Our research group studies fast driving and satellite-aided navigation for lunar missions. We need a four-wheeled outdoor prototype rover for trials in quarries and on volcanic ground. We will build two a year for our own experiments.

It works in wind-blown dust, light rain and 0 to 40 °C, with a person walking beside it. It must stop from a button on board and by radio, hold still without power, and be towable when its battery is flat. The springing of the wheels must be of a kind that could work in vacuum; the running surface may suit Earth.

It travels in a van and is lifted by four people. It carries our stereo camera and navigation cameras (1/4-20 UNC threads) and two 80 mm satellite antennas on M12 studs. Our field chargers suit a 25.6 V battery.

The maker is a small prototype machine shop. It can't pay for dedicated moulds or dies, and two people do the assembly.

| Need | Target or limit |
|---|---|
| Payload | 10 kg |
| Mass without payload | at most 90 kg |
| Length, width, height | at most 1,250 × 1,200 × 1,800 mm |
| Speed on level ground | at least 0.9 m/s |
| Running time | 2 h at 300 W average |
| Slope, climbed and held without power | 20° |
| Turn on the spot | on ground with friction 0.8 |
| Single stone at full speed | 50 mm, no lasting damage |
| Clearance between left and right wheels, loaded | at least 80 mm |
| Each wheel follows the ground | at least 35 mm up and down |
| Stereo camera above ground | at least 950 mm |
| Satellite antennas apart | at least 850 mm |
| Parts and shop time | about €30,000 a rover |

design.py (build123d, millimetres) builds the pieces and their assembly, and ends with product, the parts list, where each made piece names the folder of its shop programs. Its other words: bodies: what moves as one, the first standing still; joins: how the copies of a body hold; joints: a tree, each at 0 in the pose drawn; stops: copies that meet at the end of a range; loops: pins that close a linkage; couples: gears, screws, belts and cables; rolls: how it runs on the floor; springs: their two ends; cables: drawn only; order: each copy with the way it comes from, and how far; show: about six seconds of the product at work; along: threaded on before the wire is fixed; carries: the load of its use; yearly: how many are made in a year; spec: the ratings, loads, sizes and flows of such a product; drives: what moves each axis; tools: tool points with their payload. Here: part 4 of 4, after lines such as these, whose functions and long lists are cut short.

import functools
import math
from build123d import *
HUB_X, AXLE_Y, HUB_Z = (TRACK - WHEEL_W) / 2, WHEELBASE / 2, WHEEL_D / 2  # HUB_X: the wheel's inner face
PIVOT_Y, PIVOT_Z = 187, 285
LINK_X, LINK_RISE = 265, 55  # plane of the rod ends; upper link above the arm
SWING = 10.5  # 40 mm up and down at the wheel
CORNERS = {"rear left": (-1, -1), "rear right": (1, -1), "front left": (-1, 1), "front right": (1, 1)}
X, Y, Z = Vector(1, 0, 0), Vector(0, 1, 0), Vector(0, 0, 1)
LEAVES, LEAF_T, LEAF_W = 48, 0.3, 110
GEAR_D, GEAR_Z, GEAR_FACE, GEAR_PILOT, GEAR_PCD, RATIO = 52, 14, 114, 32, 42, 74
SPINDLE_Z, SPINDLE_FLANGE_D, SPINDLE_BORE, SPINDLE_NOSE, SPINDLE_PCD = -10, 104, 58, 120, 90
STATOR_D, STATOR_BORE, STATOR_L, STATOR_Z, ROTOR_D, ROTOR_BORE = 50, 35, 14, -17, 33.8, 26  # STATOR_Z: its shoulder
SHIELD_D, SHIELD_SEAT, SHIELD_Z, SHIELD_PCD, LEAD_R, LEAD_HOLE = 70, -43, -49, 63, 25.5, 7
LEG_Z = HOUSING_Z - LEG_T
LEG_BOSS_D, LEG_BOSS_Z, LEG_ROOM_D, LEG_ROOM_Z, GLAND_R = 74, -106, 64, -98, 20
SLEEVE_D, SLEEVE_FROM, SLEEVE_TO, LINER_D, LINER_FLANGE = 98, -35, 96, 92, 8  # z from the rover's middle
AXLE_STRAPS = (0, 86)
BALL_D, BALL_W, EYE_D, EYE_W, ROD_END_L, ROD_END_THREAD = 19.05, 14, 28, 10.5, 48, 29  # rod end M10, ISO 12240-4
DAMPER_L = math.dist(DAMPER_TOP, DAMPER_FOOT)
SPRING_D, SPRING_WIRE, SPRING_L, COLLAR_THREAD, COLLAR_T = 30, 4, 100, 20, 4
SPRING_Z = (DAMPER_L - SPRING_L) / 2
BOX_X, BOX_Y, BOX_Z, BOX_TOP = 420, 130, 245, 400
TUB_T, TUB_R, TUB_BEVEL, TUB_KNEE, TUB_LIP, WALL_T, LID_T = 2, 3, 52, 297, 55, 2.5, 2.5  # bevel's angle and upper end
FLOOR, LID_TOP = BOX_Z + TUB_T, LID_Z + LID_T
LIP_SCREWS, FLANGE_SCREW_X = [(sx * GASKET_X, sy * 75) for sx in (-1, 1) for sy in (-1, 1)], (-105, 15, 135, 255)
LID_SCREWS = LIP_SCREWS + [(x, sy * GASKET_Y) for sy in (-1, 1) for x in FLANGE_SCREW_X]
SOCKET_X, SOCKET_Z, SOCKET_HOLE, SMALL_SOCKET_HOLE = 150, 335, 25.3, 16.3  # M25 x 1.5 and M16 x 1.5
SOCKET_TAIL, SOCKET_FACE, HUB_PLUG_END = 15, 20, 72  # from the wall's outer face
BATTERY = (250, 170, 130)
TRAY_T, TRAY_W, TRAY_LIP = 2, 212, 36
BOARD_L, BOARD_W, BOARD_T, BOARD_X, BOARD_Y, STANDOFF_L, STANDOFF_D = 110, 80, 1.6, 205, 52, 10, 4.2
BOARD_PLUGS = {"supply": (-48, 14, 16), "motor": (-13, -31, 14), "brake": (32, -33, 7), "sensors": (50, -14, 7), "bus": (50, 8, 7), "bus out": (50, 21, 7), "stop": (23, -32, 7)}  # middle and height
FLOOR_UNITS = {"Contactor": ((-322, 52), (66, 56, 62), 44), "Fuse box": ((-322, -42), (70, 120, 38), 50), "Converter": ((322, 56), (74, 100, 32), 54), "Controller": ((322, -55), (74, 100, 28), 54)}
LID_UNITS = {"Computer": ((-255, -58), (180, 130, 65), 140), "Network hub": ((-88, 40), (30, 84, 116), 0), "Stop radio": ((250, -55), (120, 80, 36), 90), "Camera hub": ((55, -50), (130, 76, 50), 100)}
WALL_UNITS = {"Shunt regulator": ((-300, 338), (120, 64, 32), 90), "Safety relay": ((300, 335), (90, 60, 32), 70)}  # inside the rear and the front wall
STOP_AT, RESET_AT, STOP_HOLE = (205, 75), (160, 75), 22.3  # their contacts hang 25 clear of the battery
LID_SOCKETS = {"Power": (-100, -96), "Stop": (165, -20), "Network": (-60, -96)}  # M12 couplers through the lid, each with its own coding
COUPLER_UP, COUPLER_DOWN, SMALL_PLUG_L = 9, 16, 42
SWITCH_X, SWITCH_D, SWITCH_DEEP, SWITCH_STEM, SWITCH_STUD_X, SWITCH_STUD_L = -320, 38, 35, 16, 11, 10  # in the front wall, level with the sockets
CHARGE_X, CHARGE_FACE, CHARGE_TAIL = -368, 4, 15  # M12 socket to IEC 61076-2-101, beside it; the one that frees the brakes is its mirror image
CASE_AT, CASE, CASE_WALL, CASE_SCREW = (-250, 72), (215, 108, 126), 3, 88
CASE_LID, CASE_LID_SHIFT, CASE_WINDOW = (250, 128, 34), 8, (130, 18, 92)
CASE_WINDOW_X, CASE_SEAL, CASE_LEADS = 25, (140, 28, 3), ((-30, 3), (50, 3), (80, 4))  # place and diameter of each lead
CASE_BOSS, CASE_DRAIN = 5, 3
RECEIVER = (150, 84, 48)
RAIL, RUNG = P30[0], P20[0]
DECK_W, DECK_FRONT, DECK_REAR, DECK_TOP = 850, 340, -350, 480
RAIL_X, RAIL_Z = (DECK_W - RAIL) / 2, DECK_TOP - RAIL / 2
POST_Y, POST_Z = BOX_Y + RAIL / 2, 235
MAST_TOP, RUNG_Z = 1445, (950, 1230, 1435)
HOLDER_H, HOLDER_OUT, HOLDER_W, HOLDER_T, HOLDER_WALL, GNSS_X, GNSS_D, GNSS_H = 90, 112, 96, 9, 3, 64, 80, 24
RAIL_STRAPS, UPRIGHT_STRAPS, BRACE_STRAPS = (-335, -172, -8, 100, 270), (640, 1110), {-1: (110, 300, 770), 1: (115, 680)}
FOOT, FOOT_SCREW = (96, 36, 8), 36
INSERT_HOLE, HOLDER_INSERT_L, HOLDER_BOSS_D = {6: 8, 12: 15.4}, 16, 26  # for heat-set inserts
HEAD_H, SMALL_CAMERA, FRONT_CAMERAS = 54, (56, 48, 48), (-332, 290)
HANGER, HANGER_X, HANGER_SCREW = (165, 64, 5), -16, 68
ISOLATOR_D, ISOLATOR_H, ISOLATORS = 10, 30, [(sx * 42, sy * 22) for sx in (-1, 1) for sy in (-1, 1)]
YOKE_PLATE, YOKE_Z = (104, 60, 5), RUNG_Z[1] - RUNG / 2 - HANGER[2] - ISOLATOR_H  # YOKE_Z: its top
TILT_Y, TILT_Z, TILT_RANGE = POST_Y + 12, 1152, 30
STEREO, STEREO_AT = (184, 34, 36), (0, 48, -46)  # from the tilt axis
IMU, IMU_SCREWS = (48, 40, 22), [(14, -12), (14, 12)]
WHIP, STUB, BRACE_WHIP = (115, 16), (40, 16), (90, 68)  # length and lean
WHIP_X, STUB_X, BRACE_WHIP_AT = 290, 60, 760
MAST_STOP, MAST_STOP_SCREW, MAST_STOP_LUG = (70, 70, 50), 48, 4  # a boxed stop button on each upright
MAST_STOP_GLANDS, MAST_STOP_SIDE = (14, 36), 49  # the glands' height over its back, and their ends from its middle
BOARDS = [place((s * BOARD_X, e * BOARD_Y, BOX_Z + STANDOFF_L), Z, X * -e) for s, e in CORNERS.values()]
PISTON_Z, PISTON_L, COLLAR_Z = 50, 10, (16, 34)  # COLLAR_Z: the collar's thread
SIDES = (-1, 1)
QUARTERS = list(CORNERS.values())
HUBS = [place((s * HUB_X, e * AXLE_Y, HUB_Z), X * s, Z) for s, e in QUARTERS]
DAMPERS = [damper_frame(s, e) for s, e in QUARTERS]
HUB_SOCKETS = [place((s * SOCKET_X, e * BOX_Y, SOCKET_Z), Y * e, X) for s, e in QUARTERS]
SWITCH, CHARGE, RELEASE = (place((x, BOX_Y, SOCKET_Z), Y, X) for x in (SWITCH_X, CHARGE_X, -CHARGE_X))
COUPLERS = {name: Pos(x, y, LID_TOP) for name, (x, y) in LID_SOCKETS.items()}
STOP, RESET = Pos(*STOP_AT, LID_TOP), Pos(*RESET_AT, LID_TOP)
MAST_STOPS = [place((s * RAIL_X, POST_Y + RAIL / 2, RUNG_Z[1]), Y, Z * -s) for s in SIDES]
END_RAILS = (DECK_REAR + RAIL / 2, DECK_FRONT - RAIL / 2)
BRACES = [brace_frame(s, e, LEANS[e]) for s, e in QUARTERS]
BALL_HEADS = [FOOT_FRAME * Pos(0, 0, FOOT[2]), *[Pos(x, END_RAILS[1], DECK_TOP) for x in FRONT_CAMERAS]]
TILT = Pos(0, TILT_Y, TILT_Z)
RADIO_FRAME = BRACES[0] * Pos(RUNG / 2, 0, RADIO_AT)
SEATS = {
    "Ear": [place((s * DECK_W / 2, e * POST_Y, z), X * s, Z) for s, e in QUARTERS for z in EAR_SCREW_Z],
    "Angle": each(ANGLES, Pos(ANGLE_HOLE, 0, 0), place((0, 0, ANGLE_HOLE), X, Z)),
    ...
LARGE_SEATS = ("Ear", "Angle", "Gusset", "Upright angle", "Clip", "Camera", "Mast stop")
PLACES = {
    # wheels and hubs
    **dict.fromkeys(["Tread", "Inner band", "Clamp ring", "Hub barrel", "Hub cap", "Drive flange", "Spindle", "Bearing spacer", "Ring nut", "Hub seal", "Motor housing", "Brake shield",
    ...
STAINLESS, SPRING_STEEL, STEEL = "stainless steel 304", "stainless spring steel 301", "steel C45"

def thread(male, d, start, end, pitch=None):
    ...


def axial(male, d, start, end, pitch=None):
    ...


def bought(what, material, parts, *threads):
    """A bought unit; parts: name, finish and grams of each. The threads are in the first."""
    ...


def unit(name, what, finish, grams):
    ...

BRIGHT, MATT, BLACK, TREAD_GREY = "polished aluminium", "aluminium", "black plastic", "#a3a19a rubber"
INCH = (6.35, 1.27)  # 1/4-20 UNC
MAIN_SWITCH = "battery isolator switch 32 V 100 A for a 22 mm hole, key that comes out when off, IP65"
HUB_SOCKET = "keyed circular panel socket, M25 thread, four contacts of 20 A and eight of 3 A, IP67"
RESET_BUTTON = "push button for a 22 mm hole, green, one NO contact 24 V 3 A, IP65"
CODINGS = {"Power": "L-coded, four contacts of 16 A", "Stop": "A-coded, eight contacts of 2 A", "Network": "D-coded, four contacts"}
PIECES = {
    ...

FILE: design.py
    **bought("feather key 4 x 4 x 20 with round ends, DIN 6885", STEEL, [("Output key", "steel", 2.4)]),
    **bought("feather key 2 x 2 x 8 with round ends, DIN 6885", STEEL, [("Brake key", "steel", 0.2)]),
    **bought("rod end ISO 12240-4 series K, M10 stud, PTFE lined, 14 kN", "steel", [("Link rod end", "zinc steel", 37), ("Link rod end ball", "chrome", 17)], axial(True, 10, -ROD_END_L, ROD_END_THREAD - ROD_END_L)),
    **bought("spherical plain bearing series K, 10 x 26 x 14, PTFE lined, tilt 13 degrees, 14 kN", "steel", [("Arm bearing", "zinc steel", 22), ("Arm bearing ball", "chrome", 17)]),
    "Arm circlip": {"bought": "bore circlip DIN 472 26 x 1.2, groove 27.2 x 1.3", "material": "spring steel", "finish": "blackened spring steel", "grams": 1.6, "flexible": True},
    **bought("coil-over oil damper, 148 between ball eyes, stroke 30 in and 20 out, spring 13 N/mm, free length 120, threaded preload collar", "steel",
             [("Damper body", "black paint", 75), ("Damper rod", "chrome", 70), ("Damper spring", "black paint", 105), ("Damper collar", MATT, 5), ("Damper ball", "chrome", 17)]),
    **bought("flanged plain bush 12 x 14 x 15, flange 20, plastic", "acetal (POM)", [("Arm bush", "grey plastic", 1.2)]),
    **bought("flanged plain bush 12 x 14 x 4, flange 20, plastic", "acetal (POM)", [("Bracket bush", "grey plastic", 0.5)]),
    **bought("wiper ring 86 x 94 x 5, polyurethane lip, pressed in", "TPU", [("Swivel wiper", "black rubber", 9)]),
    **bought("serrated flange nut M10, class 8, zinc plated, DIN 6923", "steel", [("Bracket nut", "zinc steel", 11)], axial(False, 10, 0, 10)),
    **bought("flanged button head screw M6 x 16, ISO 7380-2, class 10.9, black zinc", "steel", [("Pin screw, thread lock", "blackened steel", 5)], axial(True, 6, 0, -16)),
    **{name: entry for kind, length in (("Unit screw, thread lock", 10), ("Case screw, thread lock", 16))
       for name, entry in bought(f"sealing button head screw M4 x {length}, O-ring under the head", STAINLESS, [(kind, "stainless steel", 0.1 * length + 0.5)], axial(True, 4, 0, -length)).items()},
    **bought("polyurethane buffer 15 x 15 M4, 90 Shore A, one stud", "TPU", [("Buffer", "black rubber", 6)], axial(True, 4, 0, -9)),
    **bought("rubber vibration mount 10 x 30 M4, stud and tapped hole", "rubber CR", [("Isolator", "black rubber", 5)], axial(True, 4, ISOLATOR_H, ISOLATOR_H + HANGER[2]), axial(False, 4, 0, 6)),
    **bought("thin panel nut M16x1.5, hexagon 19, 2.8 thick, brass", "brass", [("Gland nut", "nickel", 3.1)], axial(False, 16, 0, 2.8)),
    **bought("thin panel nut M12x1.75, hexagon 15, 2.8 thick, brass", "brass", [("Case antenna nut", "nickel", 2)], axial(False, 12, 0, 2.8)),
    **bought("hammer nut for profile 30, slot 8, M6, with holding spring, steel", "mild steel", [("Large hammer nut", "zinc steel", 3.4)], axial(False, 6, 1.6, -4.2)),
    **bought("hammer nut for profile 20, slot 6, M5, steel", "mild steel", [("Small hammer nut", "zinc steel", 1)], axial(False, 5, 1.3, -3.1)),
    **bought("heat-set insert M12 x 16, knurled, for a 15.4 mm hole, brass", "brass", [("Holder insert", "brass", 13)], axial(False, 12, 0, -HOLDER_INSERT_L)),
    **bought("heat-set insert M6 x 8, knurl 8.7, for an 8 mm hole, brass", "brass", [("Foot insert", "brass", 2)], axial(False, 6, 0, -FOOT[2])),
    **bought("insulating bush for a 7 mm hole, bore 5, nylon", "PA6", [("Lead bush", "white plastic", 0.2)]),
    **bought("self-adhesive foam strip 150 x 30 x 6, soft EPDM", "foam", [("Battery pad", "black rubber", 3)]),
    **bought("aluminium round spacer M5 x 4, plain, outside 8", "aluminium", [("Lid spacer", MATT, 0.3)]),
    **bought("die-cast angle bracket 30 x 30 for profile 30", "aluminium A380", [("Angle bracket", "grey paint", 20)]),
    **bought("die-cast angle bracket 30 x 30, 20 wide", "aluminium A380", [("Rung bracket", "grey paint", 14)]),
    **{name: entry for kind, width, grams in (("Rail strap", 16, 2), ("Brace strap", 16, 2), ("Axle strap", 16, 4)) for name, entry in bought(f"hook-and-loop strap, {width} wide", "fabric", [(kind, "black fabric", grams)]).items()},
    **bought("hook-and-loop strap, 48 wide", "fabric", [("Access point strap", "dark grey fabric", 7)]),
    **bought("LiFePO4 battery pack 25.6 V 30 Ah, 60 A, with protection board and thermistor", "ABS", [("Battery", BLACK, 6800)]),
    **unit("Contactor", "DC contactor 24 V coil, 100 A, with precharge, coil diode and mirror contact", BLACK, 380),
    **unit("Fuse box", "fuse box with 60 A main fuse, four 15 A, three 10 A and one 5 A blade fuses, minus bus", BLACK, 260),
    **unit("Safety relay", "safety relay 24 V 2 W, two channels, monitored manual reset, contacts 6 A, signal contact, plug-in terminals", "yellow plastic", 190),
    **unit("Shunt regulator", "shunt regulator (brake chopper), on at 30 V, 4 ohm braking resistor 200 W, thermal switch", "black paint", 450),
    **bought(HUB_SOCKET, "PA6-GF30", [("Hub socket", BLACK, 20)], axial(True, 25, -WALL_T, 8, 1.5), axial(True, 22, 8, SOCKET_FACE, 1)),
    **bought(HUB_SOCKET, "PA6-GF30", [("Hub socket nut", BLACK, 2)], axial(False, 25, 0, 5, 1.5)),
    **bought("keyed circular cable plug with screw ring and cable grip, four pins of 20 A and eight of 3 A, IP67", "PA6-GF30", [("Hub plug", BLACK, 32)], axial(False, 22, 10, SOCKET_FACE, 1)),
    **{name: entry for kind, coding in CODINGS.items() for name, entry in {
        **bought(f"M12 panel coupler, {coding}, M16 thread, IP67", "brass", [(f"{kind} coupler", "nickel", 24)],
                 axial(True, 16, 0, -COUPLER_DOWN), axial(False, 12, COUPLER_UP, COUPLER_UP - 8, 1), axial(False, 12, -COUPLER_DOWN, 8 - COUPLER_DOWN, 1)),
        **bought(f"M12 cable plug, {coding}, IP67", "TPU", [(f"{kind} plug", BLACK, 14)], axial(True, 12, 0, -7, 1))}.items()},
    **bought(MAIN_SWITCH, "PA6-GF30", [("Main switch body", BLACK, 95), ("Main switch key", "red plastic", 9)], axial(True, 22, 0, SWITCH_STEM, 1.5)),
    **bought(MAIN_SWITCH, "PA6-GF30", [("Main switch nut", BLACK, 2)], axial(False, 22, 0, 5, 1.5)),
    **bought("M12 panel socket, A-coded, four contacts of 4 A, M16 thread, IP67", "brass", [("Charge socket", "nickel", 21)], axial(True, 16, 0, -CHARGE_TAIL), axial(False, 12, CHARGE_FACE, -5, 1)),
    **bought("M12 panel socket, B-coded, five contacts of 4 A, M16 thread, IP67", "brass", [("Brake release socket", "nickel", 21)], axial(True, 16, 0, -CHARGE_TAIL), axial(False, 12, CHARGE_FACE, -5, 1)),
    **bought("screw cap for an M12 socket, IP67", "PA6", [("Socket cap", BLACK, 2)], axial(True, 12, 0, -7, 1)),
    **unit("Converter", "DC-DC converter 24 V to 12 V, 150 W, potted", MATT, 420),
    **unit("Controller", "vehicle controller 12 V 3 W, CAN and Ethernet, with thermal cut-out", "grey plastic", 230),
    **unit("Computer", "fanless computer 12 V 45 W, IP65", "dark grey paint", 1700),
    **unit("Network hub", "Ethernet hub 12 V 4 W, five ports, IP65", "white paint", 320),
    **unit("Camera hub", "camera hub 12 V 6 W, IP65", "black paint", 380),
    **unit("Stop radio", "wireless stop receiver 24 V 2 W, IP65, two safety relay outputs, each looped through a socket for further stop buttons", "dark grey plastic", 280),
    **bought("emergency stop button for a 22 mm hole, red mushroom, two NC contacts 24 V 3 A", "PA6", [("Stop button body", BLACK, 14), ("Stop button head", "red plastic", 14), ("Stop button contacts", "grey plastic", 28)], axial(True, 22, -13, -0.5, 1.5)),
    **bought("emergency stop button for a 22 mm hole, red mushroom, two NC contacts 24 V 3 A", "PA6", [("Stop button nut", "grey plastic", 4)], axial(False, 22, 0, 6, 1.5)),
    **bought(RESET_BUTTON, "PA6", [("Reset button body", BLACK, 14), ("Reset button head", "green plastic", 4), ("Reset button contacts", "grey plastic", 16)], axial(True, 22, -13, -0.5, 1.5)),
    **bought(RESET_BUTTON, "PA6", [("Reset button nut", "grey plastic", 4)], axial(False, 22, 0, 6, 1.5)),
    **bought("boxed emergency stop button with fixing lugs, red mushroom, two NC contacts 24 V 3 A, two through terminals, two cable glands and a blanking plug, IP65", "PA6",
             [("Mast stop box", "yellow plastic", 156), ("Mast stop head", "red plastic", 14)]),
    **bought("satellite navigation receiver 12 V 5 W, three antenna inputs, IP67", "aluminium", [("Satellite receiver", "dark grey paint", 560)], *[thread(False, 4, (way * CASE_SCREW, 0, 0), (way * CASE_SCREW, 0, 8)) for way in SIDES]),
    **bought("satellite antenna 80 mm, active, M12 stud", "ASA", [("Satellite antenna", BLACK, 150)], axial(True, 12, 0, -HOLDER_INSERT_L)),
    **bought("satellite antenna 56 mm, active, M12 stud", "ASA", [("Case antenna", BLACK, 60)], axial(True, 12, 0, -10)),
    **bought("small ball head with M6 stud and 1/4-20 screw", "aluminium", [("Ball head", "#56505e paint", 93)], axial(True, 6, 0, -8), axial(True, INCH[0], HEAD_H, HEAD_H + 5, INCH[1])),
    **bought("navigation camera 12 V 3 W, IP67", "aluminium", [("Small camera", "#26242c paint", 170)], axial(False, INCH[0], 0, 7, INCH[1])),
    **bought("stereo camera 5 V 2 W, 120 mm base, IP66", "aluminium", [("Stereo camera", "white paint", 230)], axial(False, INCH[0], -STEREO[2] / 2, 8 - STEREO[2] / 2, INCH[1])),
    **bought("inertial sensor 5 V 1 W, IP67", "aluminium", [("Inertial sensor", "black paint", 60)], *[thread(False, 4, (x, y, 0), (x, y, 7)) for x, y in IMU_SCREWS]),
    **bought("outdoor Wi-Fi access point 12 V 8 W with two rod antennas", "ASA", [("Access point", "white plastic", 210)]),
    **bought("star knob 32, M6x50 stud, DIN 6336", "PA6-GF30", [("Tilt knob", BLACK, 24)], axial(True, 6, 0, -50)),
    **bought("camera thumb screw 1/4-20 x 12", "PA6-GF30", [("Camera screw", BLACK, 7)], axial(True, INCH[0], 0, -12, INCH[1])),
    **{name: entry for kind, (length, _) in (("Whip antenna", WHIP), ("Stub antenna", STUB), ("Brace antenna", BRACE_WHIP))
       for name, entry in bought(f"rod antenna {length} mm with knuckle and M5 stud", "ABS", [(kind, BLACK, 18)], axial(True, 5, 0, -5)).items()},

    **{name: {"bought": what, **({"finish": "stainless steel"} if what.startswith("ISO") else {})} for what, names in {
        "BEARING 608": ["Motor bearing inner ring", "Motor bearing outer ring"], "ORING 75x1.5": ["O-ring"], "ORING 80x1.5": ["Outboard barrel O-ring"], "ORING 85x1.5": ["Inboard barrel O-ring"],
        "GLAND M16": ["Leg gland"], "CLINCH M3": ["Vent nut"], "CLINCH M5": ["Clinch nut"], "CLINCH M6": ["Post nut"],
        "STANDOFF M3x10": ["Standoff"], "STUD M5x15": ["Hoop stud"],
        "ISO10642 M4x12": ["Flange screw, thread lock"], "ISO10642 M4x16": ["Cap screw, thread lock"], "ISO10642 M4x20": ["Ring screw, thread lock"], "TAPPING 2.9x13": ["Case lid screw"],
        "ISO4762 M3x12": ["Shield screw, thread lock"], "ISO4762 M3x35": ["Brake screw, thread lock"], "ISO4762 M5x14": ["Gearbox screw, thread lock"], "ISO4762 M5x35": ["Rung core screw, thread lock"], "ISO4762 M6x30": ["Post screw, thread lock"],
        "ISO4762 M8x35": ["Post core screw, thread lock"], "ISO4762 M6x90": ["Spindle screw, thread lock"], "ISO4762 M10x50": ["Axle bolt, thread lock", "Link bolt", "Damper bolt, thread lock"],
        "ISO7380 M3x10": ["Board screw, thread lock", "Vent screw"], "ISO7380 M4x10": ["Floor screw, thread lock", "Wall screw, thread lock", "Yoke screw, thread lock"],
        "ISO7380 M5x8": ["Brace screw, thread lock", "Rung angle screw, thread lock"],
        "ISO7380 M5x10": ["Hanger screw, thread lock"], "ISO7380 M5x12": ["Lid screw, thread lock", "Rung screw, thread lock", "Foot screw, thread lock"], "ISO7380 M6x10": ["Upright angle screw, thread lock", "Clip screw, thread lock"],
        "ISO7380 M6x12": ["Tube screw, thread lock", "Angle screw, thread lock", "Mast stop screw, thread lock"], "ISO7380 M6x14": ["Ear screw, thread lock", "Gusset screw, thread lock"],
        "ISO7380 M8x20": ["Rail core screw, thread lock"], "ISO7380 M8x25": ["Holder screw, thread lock"],
        "ISO4035 M10": ["Link lock nut"], "ISO7040 M5": ["Hoop nut"], "ISO7040 M6": ["Tilt nut"]}.items() for name in names},
}


# ================================================================ bodies, joins and joints
FRAMES = {f"{name}-{n + 1}": at for name, frames in PLACES.items() for n, at in enumerate(frames)}


def every(*names):
    return [f"{name}-{n + 1}" for name in names for n in range(len(PLACES[name]))]


def share(k, *names):
    """The copies that belong to corner k."""
    return [copy for name in names for copy in every(name)[k * len(PLACES[name]) // 4:(k + 1) * len(PLACES[name]) // 4]]


def one(k, name, n=0):
    return share(k, name)[n]


def xyz(vector):
    return [round(c, 4) for c in Vector(*vector)]


def point(at, *local):
    return xyz((at * Pos(*local)).position)


def heading(at, way):
    return xyz((at * Pos(way)).position - at.position)


WALLS = every("Rear wall", "Front wall")
WALL_NUTS = [share(2 * n, "Post nut") + share(2 * n + 1, "Post nut") for n in range(2)]
LID_NUT_HOSTS = ["Tub-1"] * len(LIP_SCREWS) + [wall for wall in WALLS for _ in FLANGE_SCREW_X]
BODIES, JOINS, JOINTS, STOPS, LOOPS, COUPLES, SPRINGS, DRIVES = {"chassis": ["Tub-1"]}, [], [], [], [], [], [], []
for k, (corner, (s, e)) in enumerate(CORNERS.items()):
    arm, link, axle, wheel, rotor, damper, piston = (f"{corner} {part}" for part in ("arm", "link", "axle", "wheel", "rotor", "damper", "piston"))
    spacers, end = share(k, "Link spacer"), "rear" if e < 0 else "front"
    BODIES[arm] = share(k, "Lower arm", "Arm bush", "Buffer", "Arm bearing", "Arm circlip") + [spacers[2], one(k, "Damper bolt, thread lock", 1), one(k, "Damper ball", 1)]
    BODIES[link] = share(k, "Upper link", "Link rod end", "Link lock nut")
    BODIES[damper], BODIES[piston] = share(k, "Damper body", "Damper collar", "Damper spring"), share(k, "Damper rod")
    BODIES[axle] = share(k, "Half tube", "Tube screw, thread lock", "Leg", "Leg gland", "Motor housing", "O-ring", "Motor stator", "Motor windings", "Motor sensor board", "Motor bearing outer ring", "Brake shield",
                         "Shield screw, thread lock", "Lead bush", "Brake body", "Brake screw, thread lock", "Encoder body", "Spindle", "Spindle screw, thread lock", "Gearbox case", "Gearbox screw, thread lock", "Wheel bearing inner ring",
                         "Bearing spacer", "Ring nut", "Axle bolt, thread lock", "Arm bearing ball") + spacers[3:] + [one(k, "Link rod end ball", 1)]
    BODIES[wheel] = share(k, "Hub barrel", "Clamp ring", "Ring screw, thread lock", "Hub seal", "Wheel bearing outer ring", "Drive flange", "Flange screw, thread lock", "Output key", "Gearbox output", "Hub cap",
                          "Cap screw, thread lock", "Inboard barrel O-ring", "Outboard barrel O-ring", "Flange end cap", "Inner band", "Spring leaf", "Outer band", "Tread base", "Tread")
    BODIES[rotor] = share(k, "Rotor shaft", "Motor rotor", "Motor bearing inner ring", "Brake key", "Brake disc", "Encoder disc", "Gearbox input")
    # Laser lap welds from one side, through the band: from the bore, and from outside before the tread goes on.
    # Each foot is pinned, pressed up by a copper wedge from either side, and welded in line with its pins, in the middle of its flat.
    # The inner seam runs right across; the outer is three stitches of 33, 24 and 33, so that the band stays hard between and beside them
    JOINS += [[leaf, one(k, band), "weld"] for leaf in share(k, "Spring leaf") for band in ("Inner band", "Outer band")]
    JOINS += [[copy, one(k, host), how] for name, host, how in (
        ("Tread", "Tread base", "glue"), ("Tread base", "Outer band", "glue"),  # cold-vulcanised, on blasted and primed steel
        ("Motor stator", "Motor housing", "glue"), ("Motor rotor", "Rotor shaft", "glue"), ("Hub seal", "Clamp ring", "press"), ("Wheel bearing inner ring", "Spindle", "press"),
        ("Wheel bearing outer ring", "Hub barrel", "glue"), ("Motor bearing inner ring", "Rotor shaft", "press"), ("Encoder disc", "Rotor shaft", "glue"), ("Arm bush", "Lower arm", "press"),
        ("Bracket bush", "Pivot bracket", "press"), ("Lead bush", "Brake shield", "press"), ("Flange end cap", "Drive flange", "press"), ("Arm bearing", "Lower arm", "press"),
        ("Arm circlip", "Lower arm", "snap")) for copy in share(k, name)]
    JOINS += [[spacer, one(k, host), "glue"] for spacer, host in zip(spacers, ("Pivot bracket", "Pivot bracket", "Lower arm", "Leg", "Leg"))]  # retaining compound holds each until its bolt is in
    JOINS += [[one(k, "Pivot bracket"), host, "weld"] for host in (WALLS[k // 2], f"Beam-{k // 2 + 1}")]  # TIG fillets
    pivot, ball = [s * LINK_X, e * PIVOT_Y, PIVOT_Z], [s * LINK_X, e * AXLE_Y, PIVOT_Z]
    above = lambda at: [*at[:2], at[2] + LINK_RISE]
    JOINTS += [{"name": arm, "type": "hinge", "on": "chassis", "moves": arm, "at": pivot, "axis": [e, 0, 0], "range": [-SWING, SWING], "holds_by": "load"},  # the weight against the coil spring
               {"name": link, "type": "ball", "on": "chassis", "moves": link, "at": above(pivot), "axis": [1, 0, 0]},
               {"name": damper, "type": "hinge", "on": "chassis", "moves": damper, "at": point(DAMPERS[k]), "axis": [1, 0, 0]},  # its ball eyes only swing in one plane
               {"name": piston, "type": "slide", "on": damper, "moves": piston, "at": point(DAMPERS[k], 0, 0, PISTON_Z), "axis": heading(DAMPERS[k], -Z)}]
    if s == e:  # this half carries the sleeve; the other turns and slides in it
        BODIES[axle] += [f"Swivel sleeve-{k // 2 + 1}", f"Swivel liner-{k // 2 + 1}", f"Swivel wiper-{k // 2 + 1}", *every("Axle strap")[k // 2 * 2:k // 2 * 2 + 2]]
        JOINS += [[f"Swivel sleeve-{k // 2 + 1}", one(k, "Half tube"), "weld"], [f"Swivel liner-{k // 2 + 1}", f"Swivel sleeve-{k // 2 + 1}", "snap"], [f"Swivel wiper-{k // 2 + 1}", f"Swivel liner-{k // 2 + 1}", "press"]]
        JOINS += [[strap, f"Swivel sleeve-{k // 2 + 1}", "tie"] for strap in BODIES[axle][-2:]]
        JOINTS += [{"name": f"{end} axle", "type": "ball", "on": arm, "moves": axle, "at": ball, "axis": [1, 0, 0]},
                   {"name": f"{end} swivel", "type": "turn-slide", "on": axle, "moves": f"{list(CORNERS)[k ^ 1]} axle", "at": [0, e * AXLE_Y, PIVOT_Z], "axis": [1, 0, 0]}]
    else:
        LOOPS += [{"between": [arm, axle], "at": ball, "type": "ball"}]
    LOOPS += [{"between": [link, axle], "at": above(ball), "type": "ball"}, {"between": [piston, arm], "at": point(DAMPERS[k], 0, 0, DAMPER_L), "axis": [1, 0, 0]}]
    STOPS += [{"joint": arm, "at": way * SWING, "between": [buffer, one(k, "Pivot bracket")]} for way, buffer in zip(SIDES, share(k, "Buffer"))]
    SPRINGS += [{"copy": one(k, "Damper spring"), "from": [damper, point(DAMPERS[k], 0, 0, SPRING_Z)], "to": [piston, point(DAMPERS[k], 0, 0, SPRING_Z + SPRING_L)]}]
    COUPLES += [{"follows": rotor, "drive": wheel, "ratio": RATIO, "between": share(k, "Gearbox input", "Gearbox output"), "unit": True}]
    DRIVES += [{"joint": wheel, "by": share(k, "Motor stator", "Motor rotor"), "rated": 23, "peak": 38, "speed": 390, "brake": True}]  # 0.42 N m at 11 A, 0.69 at 18 A
JOINTS += [{"name": f"{corner} {part}", "type": "hinge", "on": f"{corner} axle", "moves": f"{corner} {part}", "at": point(hub), "axis": [-1, 0, 0]} for corner, hub in zip(CORNERS, HUBS) for part in ("wheel", "rotor")]
BODIES["camera"], BODIES["stop button"], BODIES["main switch"] = every("Camera cradle", "Stereo camera", "Camera screw"), every("Stop button head"), every("Main switch key")
BODIES["reset button"] = every("Reset button head")
for side, at, head, box in zip(("left", "right"), MAST_STOPS, every("Mast stop head"), every("Mast stop box")):
    BODIES[f"{side} mast stop"] = [head]
    JOINTS += [{"name": f"{side} mast stop", "type": "slide", "on": "chassis", "moves": f"{side} mast stop", "at": point(at, 0, 0, MAST_STOP[2]), "axis": heading(at, -Z), "range": [0, 5], "holds_by": [head, box]}]
JOINTS += [{"name": "camera tilt", "type": "hinge", "on": "chassis", "moves": "camera", "at": point(TILT), "axis": [-1, 0, 0], "range": [0, TILT_RANGE], "holds_by": every("Friction washer", "Camera cradle")},
           {"name": "stop button", "type": "slide", "on": "chassis", "moves": "stop button", "at": point(STOP), "axis": [0, 0, -1], "range": [0, 5], "holds_by": every("Stop button head", "Stop button body")},
           {"name": "reset button", "type": "slide", "on": "chassis", "moves": "reset button", "at": point(RESET), "axis": [0, 0, -1], "range": [0, 4], "holds_by": every("Reset button head", "Reset button body")},
           {"name": "main switch", "type": "hinge", "on": "chassis", "moves": "main switch", "at": point(SWITCH), "axis": [0, 1, 0], "range": [0, 90], "holds_by": every("Main switch key", "Main switch body")}]
STOPS += [{"joint": "camera tilt", "at": at, "between": every("Camera cradle", "Camera yoke")} for at in (0, TILT_RANGE)]
JOINS += [[wall, host, "weld"] for wall, beam in zip(WALLS, every("Beam")) for host in ("Tub-1", beam)]  # TIG; the seam round the tub also fills the bend reliefs, and is dressed flat under the gasket
JOINS += [[copy, "Tub-1", "press"] for copy in every("Standoff", "Hoop stud", "Vent nut")] + [[nut, wall, "press"] for wall, nuts in zip(WALLS, WALL_NUTS) for nut in nuts]
JOINS += [[*pair, "press"] for pair in zip(every("Clinch nut"), LID_NUT_HOSTS)]  # the lid's nuts are set after welding and drilling, with a hand squeezer through the opening
JOINS += [[*pair, "press"] for pair in zip(every("Holder insert", "Foot insert"), every("Antenna holder", "Camera foot"))]  # knurled inserts, melted in
JOINS += [[*pair, "glue"] for pair in zip(every("Battery pad", "Lid gasket", "Case gasket", "Case seal"), every("Battery hoop", "Battery tray", "Battery tray", "Lid", "Case lid", "Receiver case"))]  # self-adhesive
JOINS += [[cap, f"Side rail-{n % 2 + 1}", "glue"] for n, cap in enumerate(every("Rail cap"))]  # silicone on its pegs, so that it can be prised off
# Every "tie" is a hook-and-loop strap that is drawn tight and pressed shut
JOINS += [[strap, "End rail-1" if n < len(RAIL_STRAPS) else "Upright-1", "tie"] for n, strap in enumerate(every("Rail strap"))]
JOINS += [[strap, "Long brace-1" if n < len(BRACE_STRAPS[-1]) else "Long brace-2", "tie"] for n, strap in enumerate(every("Brace strap"))]
JOINS += [["Access point strap-1", copy, "tie"] for copy in ("Long brace-1", "Access point-1")]


# ================================================================ order of assembly
def put(parts, way=Z, travel=40, before=None):
    """One step; the parts come from a direction of the first one's own frame, and before that along a move in the rover's frame."""
    way = heading(FRAMES[parts[0]], way)
    return [{"put": list(parts), **({"path": [xyz(Vector(*way) * travel), xyz(before)]} if before else {"from": way, "travel": travel})}]


def fit(parts, way=Z, travel=40, before=None):
    """Steps for parts that each come from a direction of their own frame; those that come the same way go in together."""
    ways = {}
    for copy in parts:
        ways.setdefault(tuple(heading(FRAMES[copy], way)), []).append(copy)
    return [step for same in ways.values() for step in put(same, way, travel, before)]


def first(*parts):
    return [{"put": list(parts)}]


def group(name, steps, way=None, travel=0):
    """Built aside, then brought in from a direction of the rover's frame."""
    return [{"group": name, "steps": steps}, {"put": [f"@{name}"], **({"from": xyz(way), "travel": travel} if way else {})}]


def hammer_nuts(name, part=slice(None)):
    """Each drops into its slot and turns a quarter."""
    large = name in LARGE_SEATS
    kin = [seat for seat in SEATS if (seat in LARGE_SEATS) == large]
    start = sum(len(SEATS[seat]) for seat in kin[:kin.index(name)])
    nuts = every("Large hammer nut" if large else "Small hammer nut")[start:start + len(SEATS[name])][part]
    return [{**put([nut], Z, 10)[0], "turn": {"at": point(FRAMES[nut]), "axis": heading(FRAMES[nut], Z), "angle": 90}} for nut in nuts]


def tied(*names):
    return [{"put": every(*names), "in_place": "tied"}]


def half_axle(k):
    """Motor, spindle and hub on their leg and tube."""
    corner, out = list(CORNERS)[k], X * QUARTERS[k][0]
    mine = lambda *names: share(k, *names)
    small, large = (list(zip(mine(f"{name} bearing outer ring"), mine(f"{name} bearing inner ring"))) for name in ("Motor", "Wheel"))
    rotor = first(*mine("Rotor shaft")) + put(mine("Motor rotor"), -Z, 70) + put(mine("Brake key"), X, 10)
    shield = first(*mine("Brake shield")) + put(small[0], Z, 15) + put(mine("Lead bush"), -Z, 15)
    motor = (first(*mine("Motor housing")) + put(small[1], -Z, 70) + put(mine("Motor stator", "Motor windings", "Motor sensor board"), -Z, 60) + group(f"{corner} rotor", rotor, -out, 100)
             + group(f"{corner} shield", shield, -out, 50) + fit(mine("Shield screw, thread lock")) + put(mine("Brake body", "Brake disc"), -Z) + put(mine("Encoder body", "Encoder disc"), -Z, 20)
             + fit(mine("Brake screw, thread lock")) + put(mine("O-ring"), -Z, 30))
    ring_ = first(*mine("Clamp ring")) + put(mine("Hub seal"), -Z, 15) + put(mine("Inboard barrel O-ring"), Z, 10)
    hub = (first(*mine("Hub barrel")) + put(large[1], -Z, 100) + put(mine("Bearing spacer"), -Z, 90) + put(large[0], -Z, 20) + group(f"{corner} clamp ring", ring_, -out, 20) + fit(mine("Ring screw, thread lock")))
    spindle = (first(*mine("Spindle")) + put(mine("Gearbox case", "Gearbox output", "Gearbox input"), -Z, 160) + fit(mine("Gearbox screw, thread lock")) + put(mine("Output key"), X, 10)
               + group(f"{corner} hub", hub, out, 150) + put(mine("Ring nut"), Z, 50) + put(mine("Outboard barrel O-ring"), Z, 10) + put(mine("Drive flange"), Z, 30)
               + fit(mine("Flange screw, thread lock")) + put(mine("Flange end cap"), Z, 15))
    tube = put(mine("Half tube"), Z, 30)
    if len(set(QUARTERS[k])) == 1:  # the sleeve is welded on before its liner is snapped in
        tube = group(f"{corner} tube", first(*mine("Half tube")) + put([f"Swivel sleeve-{k // 2 + 1}"], Z, 40) + put([f"Swivel liner-{k // 2 + 1}"], Z, 110) + put([f"Swivel wiper-{k // 2 + 1}"], Z, 15), -out, 30)
    return (first(*mine("Leg")) + fit(mine("Link spacer")[3:], Z, 15) + fit(mine("Leg gland")) + group(f"{corner} motor", motor, out, 30) + group(f"{corner} spindle", spindle, out, 45) + fit(mine("Spindle screw, thread lock"), Z, 100)
            + tube + fit(mine("Tube screw, thread lock")))


def rod_end(k, n, way):
    """A rod end with its lock nut, screwed into the upper link."""
    return group(f"Link end {k + 1}.{n + 1}", first(one(k, "Link rod end", n), one(k, "Link rod end ball", n)) + put([one(k, "Link lock nut", n)], -Z, 30), way, 30)


def suspension(k):
    corner, (s, e) = list(CORNERS.items())[k]
    mine = lambda *names: share(k, *names)
    post = first(*mine("Post")) + hammer_nuts("Ear", slice(2 * k, 2 * k + 2))
    arm = (first(*mine("Lower arm")) + put(mine("Arm bearing", "Arm bearing ball"), Y, 25) + fit(mine("Arm circlip"), Z, 10)
           + fit(mine("Arm bush"), Z, 20) + fit(mine("Buffer"), Z, 15) + fit(mine("Link spacer")[2:3], Z, 15))
    return (group(f"{corner} post", post, Y * e, 20) + fit(mine("Post screw, thread lock"), Z, 45) + fit(mine("Bracket bush"), Z, 15) + fit(mine("Link spacer")[:2], Z, 15) + group(f"{corner} arm", arm, Y * e, 90)
            + put(mine("Pivot pin"), Z, 240) + [{"put": mine("Ear"), "from": [s, 0, 0], "travel": 20}] + fit(mine("Pin screw, thread lock", "Ear screw, thread lock"), Z, 25)
            + [{"put": mine("Damper body", "Damper collar", "Damper rod", "Damper spring", "Damper ball"), "from": [-s, 0, 0], "travel": 50}]
            + fit(mine("Damper bolt, thread lock"), Z, 60) + fit(mine("Bracket nut")[1:], Z, 20))


def lid_nuts():
    """Each comes down through the opening, out under its lip or flange, and up into its hole."""
    inward = [X * -math.copysign(60, x) if (x, y) in LIP_SCREWS else Y * -math.copysign(60, y) for x, y in LID_SCREWS]
    return [{"put": [nut], "path": [xyz(Z * -10), xyz(way), xyz(Z * 50)]} for nut, way in zip(every("Clinch nut"), inward)]


def vent(k):
    corner, (s, e) = list(CORNERS.items())[k]
    return group(f"{corner} vent", first(one(k, "Vent cover")) + put(share(k, "Vent filter"), -Z, 10), X * s, 15) + fit(share(k, "Vent screw"), Z, 20)


def axle(e):
    end, near = "rear" if e < 0 else "front", QUARTERS.index((e, e))
    steps = group(f"{end} sleeve half", half_axle(near)) + group(f"{end} sliding half", half_axle(near ^ 1), X * -e, 110)
    return group(f"{end} axle", steps, Y * e, 120)


def wheel(k):
    corner, (s, e) = list(CORNERS.items())[k]
    mine = lambda *names: share(k, *names)
    link = first(*mine("Upper link")) + rod_end(k, 0, Y * -e) + rod_end(k, 1, Y * e)
    leaves = mine("Spring leaf")
    starters = leaves[::LEAVES // 3]  # three centre the outer band; the others slide in from the side, and are pinned and welded one by one
    tyre = first(*mine("Inner band")) + put(starters, Z, 130) + put(mine("Outer band"), Z, 140) + put([leaf for leaf in leaves if leaf not in starters], Z, 140)
    tyre += [{"put": [layer], "in_place": "wound"} for layer in mine("Tread base", "Tread")]  # each wrapped once and glued
    return (group(f"{corner} link", link, X * s, 190) + fit(mine("Axle bolt, thread lock", "Link bolt"), Z, 60)
            + fit(mine("Bracket nut")[:1], Z, 45, Z * -150) + group(f"{corner} tyre", tyre, X * s, 160) + put(mine("Hub cap")) + fit(mine("Cap screw, thread lock")))


nuts = every("Gland nut")
case_lid = first("Case lid-1") + fit(every("Case antenna", "Case antenna nut")) + fit(every("Case gasket"), -Z, 10)
lid = (first("Lid-1") + fit(every(*[f"{name} coupler" for name in COUPLERS])) + fit(nuts[2:]) + fit(every(*LID_UNITS)) + fit(every("Unit screw, thread lock"))
       + [step for name in ("Stop", "Reset") for step in put(every(f"{name} button body", f"{name} button head")) + fit(every(f"{name} button nut")) + put(every(f"{name} button contacts"), -Z)]
       + fit(every("Receiver case")) + put(every("Case seal"), Z, 20, Z * 60) + fit(every("Satellite receiver"), Z, 130) + fit(every("Case screw, thread lock")) + group("case lid", case_lid, Z, 20) + fit(every("Case lid screw"), Z, 50)
       + fit(every("Lid gasket"), -Z, 60) + fit(every("Lid spacer"), -Z, 60) + fit(every(*[f"{name} plug" for name in COUPLERS]), Z, 15))
cradle = first("Camera cradle-1") + put(every("Stereo camera"), Y) + fit(every("Camera screw"))
yoke = (first("Camera yoke-1") + fit(every("Inertial sensor")) + fit(every("Yoke screw, thread lock")[:2]))
ORDER = (first("Tub-1") + fit(every("Standoff", "Hoop stud"), -Z, 20) + fit(every("Vent nut"), Z, 10)
         + [step for wall, clinched, e in zip(WALLS, WALL_NUTS, SIDES) for step in group(f"clinched {wall.lower()}", first(wall) + fit(clinched, Z, 10), Y * e, 30)]
         + [{"put": every("Pivot bracket")[e + 1:e + 3], "from": [0, e, 0], "travel": 20} for e in SIDES] + fit(every("Beam"), Z, 50) + lid_nuts()
         + [step for k in range(4) for step in vent(k)] + fit(every("Hub socket"), -Z, 48, Z * 90) + fit(every("Hub socket nut"), Z, 25) + fit(every("Charge socket", "Brake release socket"), Z, 20)
         + [step for nut, s in zip(nuts, SIDES) for step in fit([nut], Z, 30, Vector(-s * 80, 0, 90))] + fit(every("Socket cap"), Z, 15)
         + fit(every("Driver board"), Z, 60) + fit(every("Board screw, thread lock"), Z, 20) + fit(every(*FLOOR_UNITS), Z, 160) + fit(every("Floor screw, thread lock"))
         + fit(every(*WALL_UNITS), Z, 30, Z * 110) + fit(every("Wall screw, thread lock"), Z, 20) + put(every("Main switch body"), -Z, 45, Z * 90) + fit(every("Main switch nut", "Main switch key"), Z, 25)
         + [step for k in range(4) for step in suspension(k)] + axle(-1) + axle(1) + [step for k in range(4) for step in wheel(k)] + fit(every("Hub plug"), Z, 25)
         + group("padded tray", first("Battery tray-1") + fit(every("Battery pad")[2:], Z, 20), Z, 160) + fit(every("Battery"), Z, 160)
         + [step for hoop, pad in zip(every("Battery hoop"), every("Battery pad")) for step in group(f"padded {hoop.lower()}", first(hoop) + fit([pad], Z, 140), Z, 160)] + fit(every("Hoop nut"), Z, 20)
         + fit(every("Side rail"), X) + fit(every("Post core screw, thread lock"), Z, 50) + fit(every("End rail"), X) + fit(every("Upright")) + hammer_nuts("Angle") + fit(every("Angle bracket"), X + Z, 30)
         + [step for n, screw in enumerate(every("Angle screw, thread lock")) for step in put([screw], Z, 40, Z * 80 if n < 8 else X * math.copysign(80, FRAMES[screw].position.X))]
         + fit(every("Rung")[:2], Y) + fit(every("Rung core screw, thread lock"), Z, 50)
         + hammer_nuts("Upright angle") + hammer_nuts("Rung angle") + fit(every("Rung bracket"), X + Z, 30) + fit(every("Upright angle screw, thread lock", "Rung angle screw, thread lock"))
         + hammer_nuts("Gusset") + fit(every("Gusset"), X) + fit(every("Gusset sleeve") + every("Rung sleeve")[:2], Z, 120)
         + fit(every("Gusset screw, thread lock"), Z, 120)
         + group("top rung", first("Rung-3") + hammer_nuts("Rung") + hammer_nuts("Foot"), Z, 30) + fit(every("Rung screw, thread lock"), Z, 120)
         + fit(every("Antenna holder"), Z, 100) + fit(every("Holder sleeve", "Holder insert")) + fit(every("Holder screw, thread lock")) + fit(every("Satellite antenna"))
         + fit(every("Long brace", "Short brace"), X) + hammer_nuts("Clip") + hammer_nuts("Brace") + fit(every("Long clip", "Short clip", "Long foot clip", "Short foot clip"), Y, 30)
         + fit(every("Rail core screw, thread lock", "Clip screw, thread lock", "Brace screw, thread lock"), Z, 25) + fit(every("Rail cap"), Z, 20)
         + fit(every("Camera foot")) + fit(every("Foot insert") + every("Rung sleeve")[2:]) + fit(every("Foot screw, thread lock")) + hammer_nuts("Camera") + fit(every("Ball head")) + fit(every("Small camera"))
         + hammer_nuts("Hanger") + fit(every("Hanger plate"), -Z) + fit(every("Hanger screw, thread lock")) + fit(every("Isolator"), -Z) + group("camera yoke", yoke, -Z, 40) + fit(every("Yoke screw, thread lock")[2:])
         + fit(every("Tilt nut")) + fit(every("Friction washer")) + group("camera cradle", cradle, X, 60) + fit(every("Tilt knob"), Z, 60)
         + hammer_nuts("Mast stop") + fit(every("Mast stop box", "Mast stop head"), Z, 60) + fit(every("Mast stop screw, thread lock"), Z, 60)
         + hammer_nuts("Antenna") + fit(every("Whip antenna", "Stub antenna", "Brace antenna"), Z, 15) + fit(every("Access point"), X) + tied("Access point strap")
         + group("lid", lid, Z, 150) + fit(every("Lid screw, thread lock"), Z, 180) + tied("Rail strap", "Brace strap", "Axle strap"))


# ================================================================ cables
def cable(d, *corners, finish="black rubber", ease=8):
    """A cable along corners that it rounds off over ease diameters at most. A corner may end in the name of its body."""
    points, bodies = [Vector(*corner[:3]) for corner in corners], [corner[3] if len(corner) > 3 else "chassis" for corner in corners]
    runs = [b - a for a, b in zip(points, points[1:])]
    room = [run.length / (1 if n in (0, len(runs) - 1) else 2) for n, run in enumerate(runs)]
    through = [[bodies[0], points[0], runs[0]]]
    for n in range(1, len(runs)):
        cut = min(room[n - 1], room[n], ease * d)
        through += [[bodies[n], points[n] - runs[n - 1].normalized() * cut, runs[n - 1]], [bodies[n], points[n] + runs[n].normalized() * cut, runs[n]]]
    through += [[bodies[-1], points[-1], runs[-1]]]
    spaced = [stop for stop, last in zip(through, [None, *through]) if last is None or (stop[1] - last[1]).length > 0.5]
    return {"d": d, "finish": finish, "through": [[body, xyz(at), xyz(way.normalized())] for body, at, way in spaced]}


def plug(k, name):
    return point(BOARDS[k] * Pos(0, 0, BOARD_T), *BOARD_PLUGS[name])


def lid_port(name, side, along=0, high=20):
    """A socket in a side of a unit on the lid; side is a direction, or a multiple of it to stand off."""
    (x, y), size, _ = LID_UNITS[name]
    way = side.normalized()
    return xyz(Vector(x + way.X * size[0] / 2, y + way.Y * size[1] / 2, LID_TOP + high) + Z.cross(way) * along + side - way)


def into(name, side, along=0, high=20, off=30):
    return lid_port(name, side * off, along, high), lid_port(name, side, along, high)


def floor_port(name, x=0, y=0, lift=0):
    middle, size, _ = FLOOR_UNITS[name]
    return [middle[0] + x, middle[1] + y, FLOOR + size[2] + lift]


def up_from(name, x, y, z):
    """A terminal on top of a unit on the floor, and the corner over it."""
    return floor_port(name, x, y), [*floor_port(name, x, y)[:2], z]


def down_to(k, name, z):
    return [*plug(k, name)[:2], z], plug(k, name)


def off_wall(name, x, z, off=30):
    """A terminal on the face of a unit on a wall, and the corner in front of it."""
    return [point(PLACES[name][0], x, z, WALL_UNITS[name][1][2] + far) for far in (0, off)]


def hub_cables(k):
    """The braided cable from the chassis to a hub, and its cores at each end."""
    corner, (s, e) = list(CORNERS.items())[k]
    own, sleeve = f"{corner} axle", f"{list(CORNERS)[QUARTERS.index((e, e))]} axle"
    hub = lambda *local: (*point(HUBS[k], *local), own)
    strap, under, y, inside = (0 if s == e else AXLE_STRAPS[1]), PIVOT_Z - SLEEVE_D / 2 - 5.3, e * AXLE_Y, point(HUB_SOCKETS[k], 0, 0, -SOCKET_TAIL)
    rise = [(s * 150, y, HUB_Z + GLAND_R, own), (s * (60 if s == e else 118), y, under, sleeve)]
    loop = [(s * (strap - 42), y, under, sleeve), (s * (strap - 42), e * 310, under - 8, sleeve), (s * 70, e * 240, 262), (s * SOCKET_X, e * 270, SOCKET_Z), point(HUB_SOCKETS[k], 0, 0, HUB_PLUG_END)]
    fan = lambda dx, dz, far: [(inside[0] + dx, inside[1], inside[2] + dz), (inside[0] + dx, e * far, inside[2] + dz)]
    return [cable(10, hub(GLAND_R, 0, LEG_ROOM_Z), *rise, *loop, finish="tinned copper", ease=4),
            cable(3.5, hub(GLAND_R + 2, 0, LEG_ROOM_Z), hub(LEAD_R + 0.5, 0, -80), hub(LEAD_R, 0, SHIELD_SEAT), hub(22, 0, STATOR_Z - STATOR_L - 5.2)),
            cable(2, hub(GLAND_R, 3, LEG_ROOM_Z), hub(GLAND_R + 1, 8, -88), hub(26, 14, -76), hub(25, 14, -66), hub(20, 11.3, -62), finish="red rubber"),
            cable(3, hub(GLAND_R - 1, -2, LEG_ROOM_Z), hub(GLAND_R, -3, -88), hub(13.8, -2, -80), finish="grey rubber"),
            cable(4.5, *fan(0, -4, 95), *down_to(k, "motor", 325)),
            cable(2.5, *fan(4, 3, 102), *down_to(k, "brake", 345), finish="red rubber"),
            cable(4, *fan(-3, 3, 85), *down_to(k, "sensors", 352), finish="grey rubber")]


def supply_lead(k):
    s, e = QUARTERS[k]
    y = -100 + 12 * k
    over = [(-200, e * 110, 384), (245, e * 110, 384)] if s > 0 else []
    return cable(6, *up_from("Fuse box", 20, y + 42, 340 + 10 * k), *over, *down_to(k, "supply", 365), finish="red rubber")


def stop_lead(k):
    """From the safety relay to a board."""
    s, e = QUARTERS[k]
    over = [(200, 104, 360 - 6 * k), (-195, 104, 360 - 6 * k)] if s < 0 else []
    return cable(3, *off_wall("Safety relay", -38 + 6 * k, -20, 25), *over, *down_to(k, "stop", 315), finish="yellow rubber")


def on_brace(k, *corners):
    return [point(BRACES[k], *corner) for corner in corners]


def camera_plug(n, off=0):
    return point(BALL_HEADS[n], -18 - SMALL_CAMERA[0] / 2 - off, 10, HEAD_H + 0.4 * SMALL_CAMERA[2])


def mast_coax(s, *rest):
    """From a satellite antenna through its holder and down the upright's outer slot."""
    slot = s * (DECK_W / 2 - 1.8)
    return cable(3, (s * (RAIL_X + GNSS_X), POST_Y, MAST_TOP + HOLDER_T - HOLDER_INSERT_L), (s * (RAIL_X + GNSS_X - 6), POST_Y, MAST_TOP - 18), (slot, POST_Y, MAST_TOP - 50), (slot, POST_Y, 540), (s * 436, POST_Y, 500), (s * 436, 90, 492), *rest, ease=4)


RAIL_TOP, REAR = DECK_TOP + 3.4, END_RAILS[0]
WINDOW_Z, RECEIVER_TOP, STOP_TERMINALS = LID_TOP + CASE_WINDOW[2], LID_TOP + CASE_WALL + CASE_BOSS + RECEIVER[2], LID_TOP - 47
TERMINAL_X, TERMINAL_Z = -BATTERY[0] / 2 - 10, FLOOR + TRAY_T + BATTERY[2] - 22
to_receiver = lambda n: [(CASE_AT[0] + CASE_LEADS[n][0], y, z) for y, z in ((-8, WINDOW_Z), (CASE_AT[1], WINDOW_Z), (CASE_AT[1], RECEIVER_TOP))]
under_lid = lambda name, z: [(*LID_SOCKETS[name], z), (*LID_SOCKETS[name], LID_TOP - COUPLER_DOWN - SMALL_PLUG_L)]
over_lid = lambda name, z: [(*LID_SOCKETS[name], LID_TOP + COUPLER_UP + SMALL_PLUG_L), (*LID_SOCKETS[name], z)]
to_button = lambda at, z: [(*at, z), (*at, STOP_TERMINALS)]
mast_stop = lambda n, gland, off=0: point(MAST_STOPS[n], 0, MAST_STOP_SIDE + off, MAST_STOP_GLANDS[gland])

# Rails:   25.6 V from the battery through the 60 A fuse and the main switch to the fuse box's plus bus; its minus bus returns to the battery. Single cores of 10 mm2.
#          The charge socket, two contacts a pole, feeds the battery with 8 A through a 10 A fuse ahead of the main switch; 2 x 1.5 mm2.
#          25.6 V drive rail through the contactor and back to four 15 A fuses; 2 x 1.5 mm2 to each driver board, whose motor takes 11 A rated and 18 A peak.
#          The shunt regulator hangs on the drive rail behind a 10 A fuse. From 30 V it burns what the motors give back, up to 225 W, when the battery can't take it.
#          12 V, 12 A from the converter, whose input has a 10 A fuse: a pair to the controller and a pair to the computer.
#          The leads from the computer to both hubs, and on to receiver, access point and cameras, carry 12 V beside their data; the stereo camera and inertial sensor take 5 V through theirs.
# Wheels:  each board's bridge feeds its motor, its brake switch the 24 V brake, and its sensor plug the Hall sensors and encoder, all in one braided cable that plugs into the wall.
#          The boards hang on one CAN line from the controller.
# Stop:    the safety relay takes 25.6 V through a 5 A fuse. The three stop buttons and the stop radio lie in series in both its channels, the regulator's thermal switch in one.
#          From the radio's socket both channels run on through the right and the left mast button, and back.
#          Its contacts feed the contactor's coil and the run line, 1.6 A, which is the only supply of each board's brake coil, gate drivers and logic.
#          So a stop shuts the bridges and lets the brakes close, whatever the drive rail does. Its signal contact tells the controller, which drops its command.
#          The relay closes again only when the green button is pressed and let go, with the contactor's mirror contact shut.
# Towing:  any floating 24 V, 1.2 A on the brake release socket reaches the four brake coils through diodes on the boards, and nothing else.
# Lid:     12 V, Ethernet and the stop radio's lead unplug at their couplers, and both buttons' leads at the safety relay.
# Sensors: cameras and inertial sensor go to the computer or camera hub, the satellite antennas to the receiver, the rod antennas to the stop radio and computer.
CABLES = [lead for k in range(4) for lead in (*hub_cables(k), supply_lead(k), stop_lead(k))] + [
    # battery, main switch, charge socket, contactor, converter
    cable(7, (TERMINAL_X, -35, TERMINAL_Z), (-200, -35, TERMINAL_Z), (-200, -8, 330), *up_from("Fuse box", 22, 34, 330)[::-1], finish="red rubber"),
    cable(7, (TERMINAL_X, 35, TERMINAL_Z), (-230, 35, TERMINAL_Z), *up_from("Fuse box", 22, 50, TERMINAL_Z)[::-1]),
    *[cable(7, point(SWITCH, x, 0, -SWITCH_DEEP - SWITCH_STUD_L), *up_from("Fuse box", x + 2, y, SOCKET_Z)[::-1], finish="red rubber") for x, y in ((-SWITCH_STUD_X, 34), (SWITCH_STUD_X, 20))],
    cable(6, point(CHARGE, 0, 0, -CHARGE_TAIL), point(CHARGE, 0, 0, -160), *up_from("Fuse box", -20, -25, SOCKET_Z)[::-1]),
    *[cable(7, *up_from("Fuse box", x, 48, 345), *up_from("Contactor", x, 0, 345)[::-1], finish="red rubber") for x in (-20, 0)],
    cable(5, *up_from("Fuse box", -20, 20, 388), (-200, 102, 388), (260, 102, 388), *up_from("Converter", -20, 30, 388)[::-1], finish="red rubber"),
    cable(4, *up_from("Converter", 20, -30, 320), *up_from("Controller", 20, 30, 320)[::-1], finish="red rubber"),
    # CAN line
    cable(4, *up_from("Controller", -22, -30, 310), *down_to(1, "bus", 310), finish="violet rubber"),
    cable(4, *down_to(1, "bus out", 305)[::-1], *down_to(3, "bus", 305), finish="violet rubber"),
    cable(4, *down_to(3, "bus out", 376)[::-1], (138, 40, 376), (138, 118, 376), (-160, 118, 376), *down_to(2, "bus", 376), finish="violet rubber"),
    cable(4, *down_to(2, "bus out", 305)[::-1], *down_to(0, "bus", 305), finish="violet rubber"),
    # stop circuit, brake release and shunt regulator
    cable(3, *up_from("Fuse box", -20, 0, 372), (-200, 96, 338), (215, 96, 338), *off_wall("Safety relay", -38, 22, 35)[::-1], finish="yellow rubber"),
    cable(4, *off_wall("Safety relay", -30, 0, 45), *to_button(STOP_AT, 325), finish="yellow rubber"),
    cable(3, *off_wall("Safety relay", -22, 0, 60), (185, 45, 330), *to_button(RESET_AT, 325), finish="yellow rubber"),
    cable(5, *off_wall("Safety relay", -12, 0, 90), *under_lid("Stop", 310), finish="yellow rubber"),
    cable(5, *over_lid("Stop", 490), (160, -75, 490), *into("Stop radio", -X, 20, off=30), finish="yellow rubber"),
    cable(3, *off_wall("Safety relay", -26, 22, 45), (200, 42, 392), (-200, 42, 392), *up_from("Contactor", 22, 15, 380)[::-1], finish="yellow rubber"),
    cable(3, *off_wall("Safety relay", 34, -20, 100), *up_from("Controller", 12, 10, 315)[::-1], finish="yellow rubber"),
    cable(3, *off_wall("Safety relay", 14, 10), *off_wall("Shunt regulator", -14, 7)[::-1], finish="yellow rubber"),
    cable(4, point(RELEASE, 0, 0, -CHARGE_TAIL), point(RELEASE, 0, 0, -70), *off_wall("Safety relay", 34, 0, 35)[::-1]),
    cable(5, *off_wall("Shunt regulator", 40, 20, 35), (215, -60, 392), (-200, -60, 392), *up_from("Fuse box", 0, -40, 380)[::-1], finish="red rubber"),
    # mast stop buttons: one lead in the rung's front slot, and one down the right upright's rear slot to the stop radio
    cable(4, mast_stop(0, 0), mast_stop(0, 0, 25), (-280, POST_Y + RUNG / 2 - 2.5, RUNG_Z[1]), (280, POST_Y + RUNG / 2 - 2.5, RUNG_Z[1]), mast_stop(1, 0, 25), mast_stop(1, 0), finish="yellow rubber"),
    cable(4, mast_stop(1, 1), mast_stop(1, 1, 30), (335, 175, 1180), (370, 112, 1160), (RAIL_X, 112, 1110), (RAIL_X, 132.5, 1050), (RAIL_X, 132.5, 585), (RAIL_X, 112, 545), (355, -40, 470),
          *into("Stop radio", X, off=40), finish="yellow rubber"),
    # 12 V and Ethernet to the lid
    cable(5, *up_from("Converter", 0, 0, 368), (225, -70, 368), (190, -106, 305), *under_lid("Power", 305), finish="red rubber"),
    cable(5, *over_lid("Power", 490), (-135, -90, 490), *into("Computer", X, -30), finish="red rubber"),
    cable(5, *up_from("Controller", 0, 0, 355), (228, -80, 355), (195, -114, 315), *under_lid("Network", 315), finish="grey rubber"),
    cable(5, *over_lid("Network", 500), (-88, -50, 500), *into("Network hub", -Y, 0, 40, 40), finish="grey rubber"),
    cable(5, *into("Computer", X, 0, 45)[::-1], (-140, -40, 525), (-95, -75, 515), *into("Network hub", -Y, 0, 70)),
    cable(5, *into("Computer", X, 20, 15)[::-1], *into("Camera hub", -X, -12, 15)),
    cable(4, *into("Network hub", -Y, -8, 95, 22)[::-1], *to_receiver(2)),
    # satellite antennas
    mast_coax(-1, (-385, 40, 492), (-340, -8, WINDOW_Z), *to_receiver(0)),
    mast_coax(1, (380, 60, 492), (200, 20, 470), (0, -12, 470), (-130, -16, 480), *to_receiver(1)),
    cable(3, point(PLACES["Case antenna"][0], 0, 0, -10), [*point(PLACES["Case antenna"][0])[:2], RECEIVER_TOP]),
    # cameras and inertial sensor
    cable(5, camera_plug(0), camera_plug(0, 20), (-170, 118, 1447), (-280, 116, 1377), (-388, 118, 1305), (-390, 124, 1200), (-RAIL_X, 126.5, 1150), (-RAIL_X, 126.5, 590), (-382, 110, 520), (-378, 40, 430),
          *into("Computer", -X, -30), ease=16),
    cable(5, camera_plug(1), camera_plug(1, 16), (-388, 285, 520), (-384, 262, 440), (-382, 240, 378), (-380, 175, 378), (-378, 145, 420), (-378, -60, 420), *into("Computer", -X, 30, off=32)),
    cable(5, camera_plug(2), camera_plug(2, 22), (215, 290, 520), (225, 220, 430), (130, 125, 425), *into("Camera hub", Y, -20, off=60)),
    cable(4, (*point(TILT, -46, STEREO_AT[1], STEREO_AT[2] - STEREO[2] / 2), "camera"), (*point(TILT, -46, STEREO_AT[1], -95), "camera"), (-32, 175, 995), (9, 175, 911), (35, 200, 800), (144, 250, 697), (262, 295, 594),
          (265, 285, 470), (245, 120, 425), (230, 25, 425), *into("Camera hub", Y, -45, off=38), ease=25),

    cable(4, (-IMU[0] / 2, POST_Y, YOKE_Z + 12), (-100, POST_Y, YOKE_Z + 12), (-130, POST_Y, 1216), (-360, POST_Y, 1216), (-385, 105, 1165), (-428, 100, 1150),
          *on_brace(0, (3, -13, 790), (3, -13, 80), (-22, -14, 45)), (-380, REAR + 3, RAIL_TOP), (-290, REAR + 3, RAIL_TOP), (-290, -200, 440), *into("Computer", -Y, -35)),
    # access point and rod antennas
    cable(5, point(RADIO_FRAME, 14, 0, 0), *on_brace(0, (24, -6, 360), (12, -22, 340), (-3, -13.5, 320), (-3, -13.5, 85), (-30, -12, 55)), (-385, REAR - 3, RAIL_TOP), (-135, REAR - 3, RAIL_TOP),
          (-150, -200, 470), (-190, -70, 520), (-130, -55, 530), (-75, -70, 490), *into("Network hub", -Y, 8, 55)),
    cable(3, (STUB_X, POST_Y - 6.5, RUNG_Z[0] + 15), (STUB_X - 5, 120, 958), (5, 135, 903), (62, 190, 795), (166, 240, 696), (300, 295, 598), (305, 285, 470), (295, 120, 425), *into("Stop radio", Y, -30), ease=35),
    cable(5, (WHIP_X, POST_Y - 6.5, RUNG_Z[1] + 15), (WHIP_X + 3, 120, 1236), (341, 100, 1181), (386, 35, 1140), *on_brace(1, (22, 10, 725), (3, 13.5, 700), (3, 13.5, 620), (8, 16, 470), (28, 46, 330), (14, 34, 210),
          (3, 13.5, 140), (3, 13.5, 90)), (430, -365, 535), (385, -365, 495), (330, REAR - 3, RAIL_TOP), (-40, REAR - 3, RAIL_TOP), (-90, -290, 492), (-110, -220, 440), (-200, -190, 425), *into("Computer", -Y, 55), ease=14),
    cable(4, *on_brace(1, (14, 6.5, BRACE_WHIP_AT), (14, 22, BRACE_WHIP_AT - 8), (-3, 13.5, 715), (-3, 13.5, 600), (-24, 6, 420), (-30, 0, 290), (-3, 13.5, 150), (-3, 13.5, 85), (-24, 8, 50)),
          (370, REAR + 3, RAIL_TOP + 2), (290, REAR + 16, 488), (280, REAR, 535), (248, REAR, 603), (161, REAR, 638), (55, REAR, 626), (-32, REAR, 582), (-82, REAR, 509), (-90, -280, 480), (60, -170, 430),
          (230, -150, 425), *into("Stop radio", -Y), ease=20),
    # bonding lead from the front axle to the tub
    cable(6, (*point(HUBS[2], 0, -SPINDLE_PCD / 2, LEG_Z - 6), "front left axle"), (-180, 355, 165, "front left axle"), (-205, 300, 175), (-245, 188, 168), (-275, 54, 186), (-297, -42, 208), (-297, -42, BOX_Z - 2.2), ease=14),
]


product = {
    "name": "Lunar prototype rover",
    "yearly": 2,
    "pieces": PIECES,
    "bodies": BODIES,
    "joins": JOINS,
    "joints": JOINTS,
    "stops": STOPS,
    "loops": LOOPS,
    "couples": COUPLES,
    "springs": SPRINGS,
    "drives": DRIVES,
    "rolls": {"along": [0, 1, 0], "wheels": [[f"{corner} wheel", tread] for corner, tread in zip(CORNERS, every("Tread"))]},
    "tools": [{"on": "Lid-1", "at": [0, 60, LID_TOP], "payload_kg": 10}],
    "carries": [{"on": every("Side rail"), "newtons": 100}],
    "cables": CABLES,
    "order": ORDER,
    "show": [{"move": {"roll": 450, "camera tilt": 25}, "seconds": 1.3},
             {"move": {"roll": 750, "front left arm": 9, "front right arm": 3}, "seconds": 0.7, "steady": True},
             {"move": {"roll": 1050, "front left arm": 3, "front right arm": 9}, "seconds": 0.7, "steady": True},
             {"move": {"roll": 1550, "front left arm": 0, "front right arm": 0, "rear left arm": 9, "rear right arm": 3}, "seconds": 1.1, "steady": True},
             {"move": {"roll": 1850, "rear left arm": 3, "rear right arm": 9}, "seconds": 0.7, "steady": True},
             {"move": {"roll": 2300, "rear left arm": 0, "rear right arm": 0, "camera tilt": 0}, "seconds": 1.5}],
    "spec": {"grams": 70000,
             "volts": 25.6, "watts": 300, "run_hours": 2, "use": "vehicle, outdoor"},
}
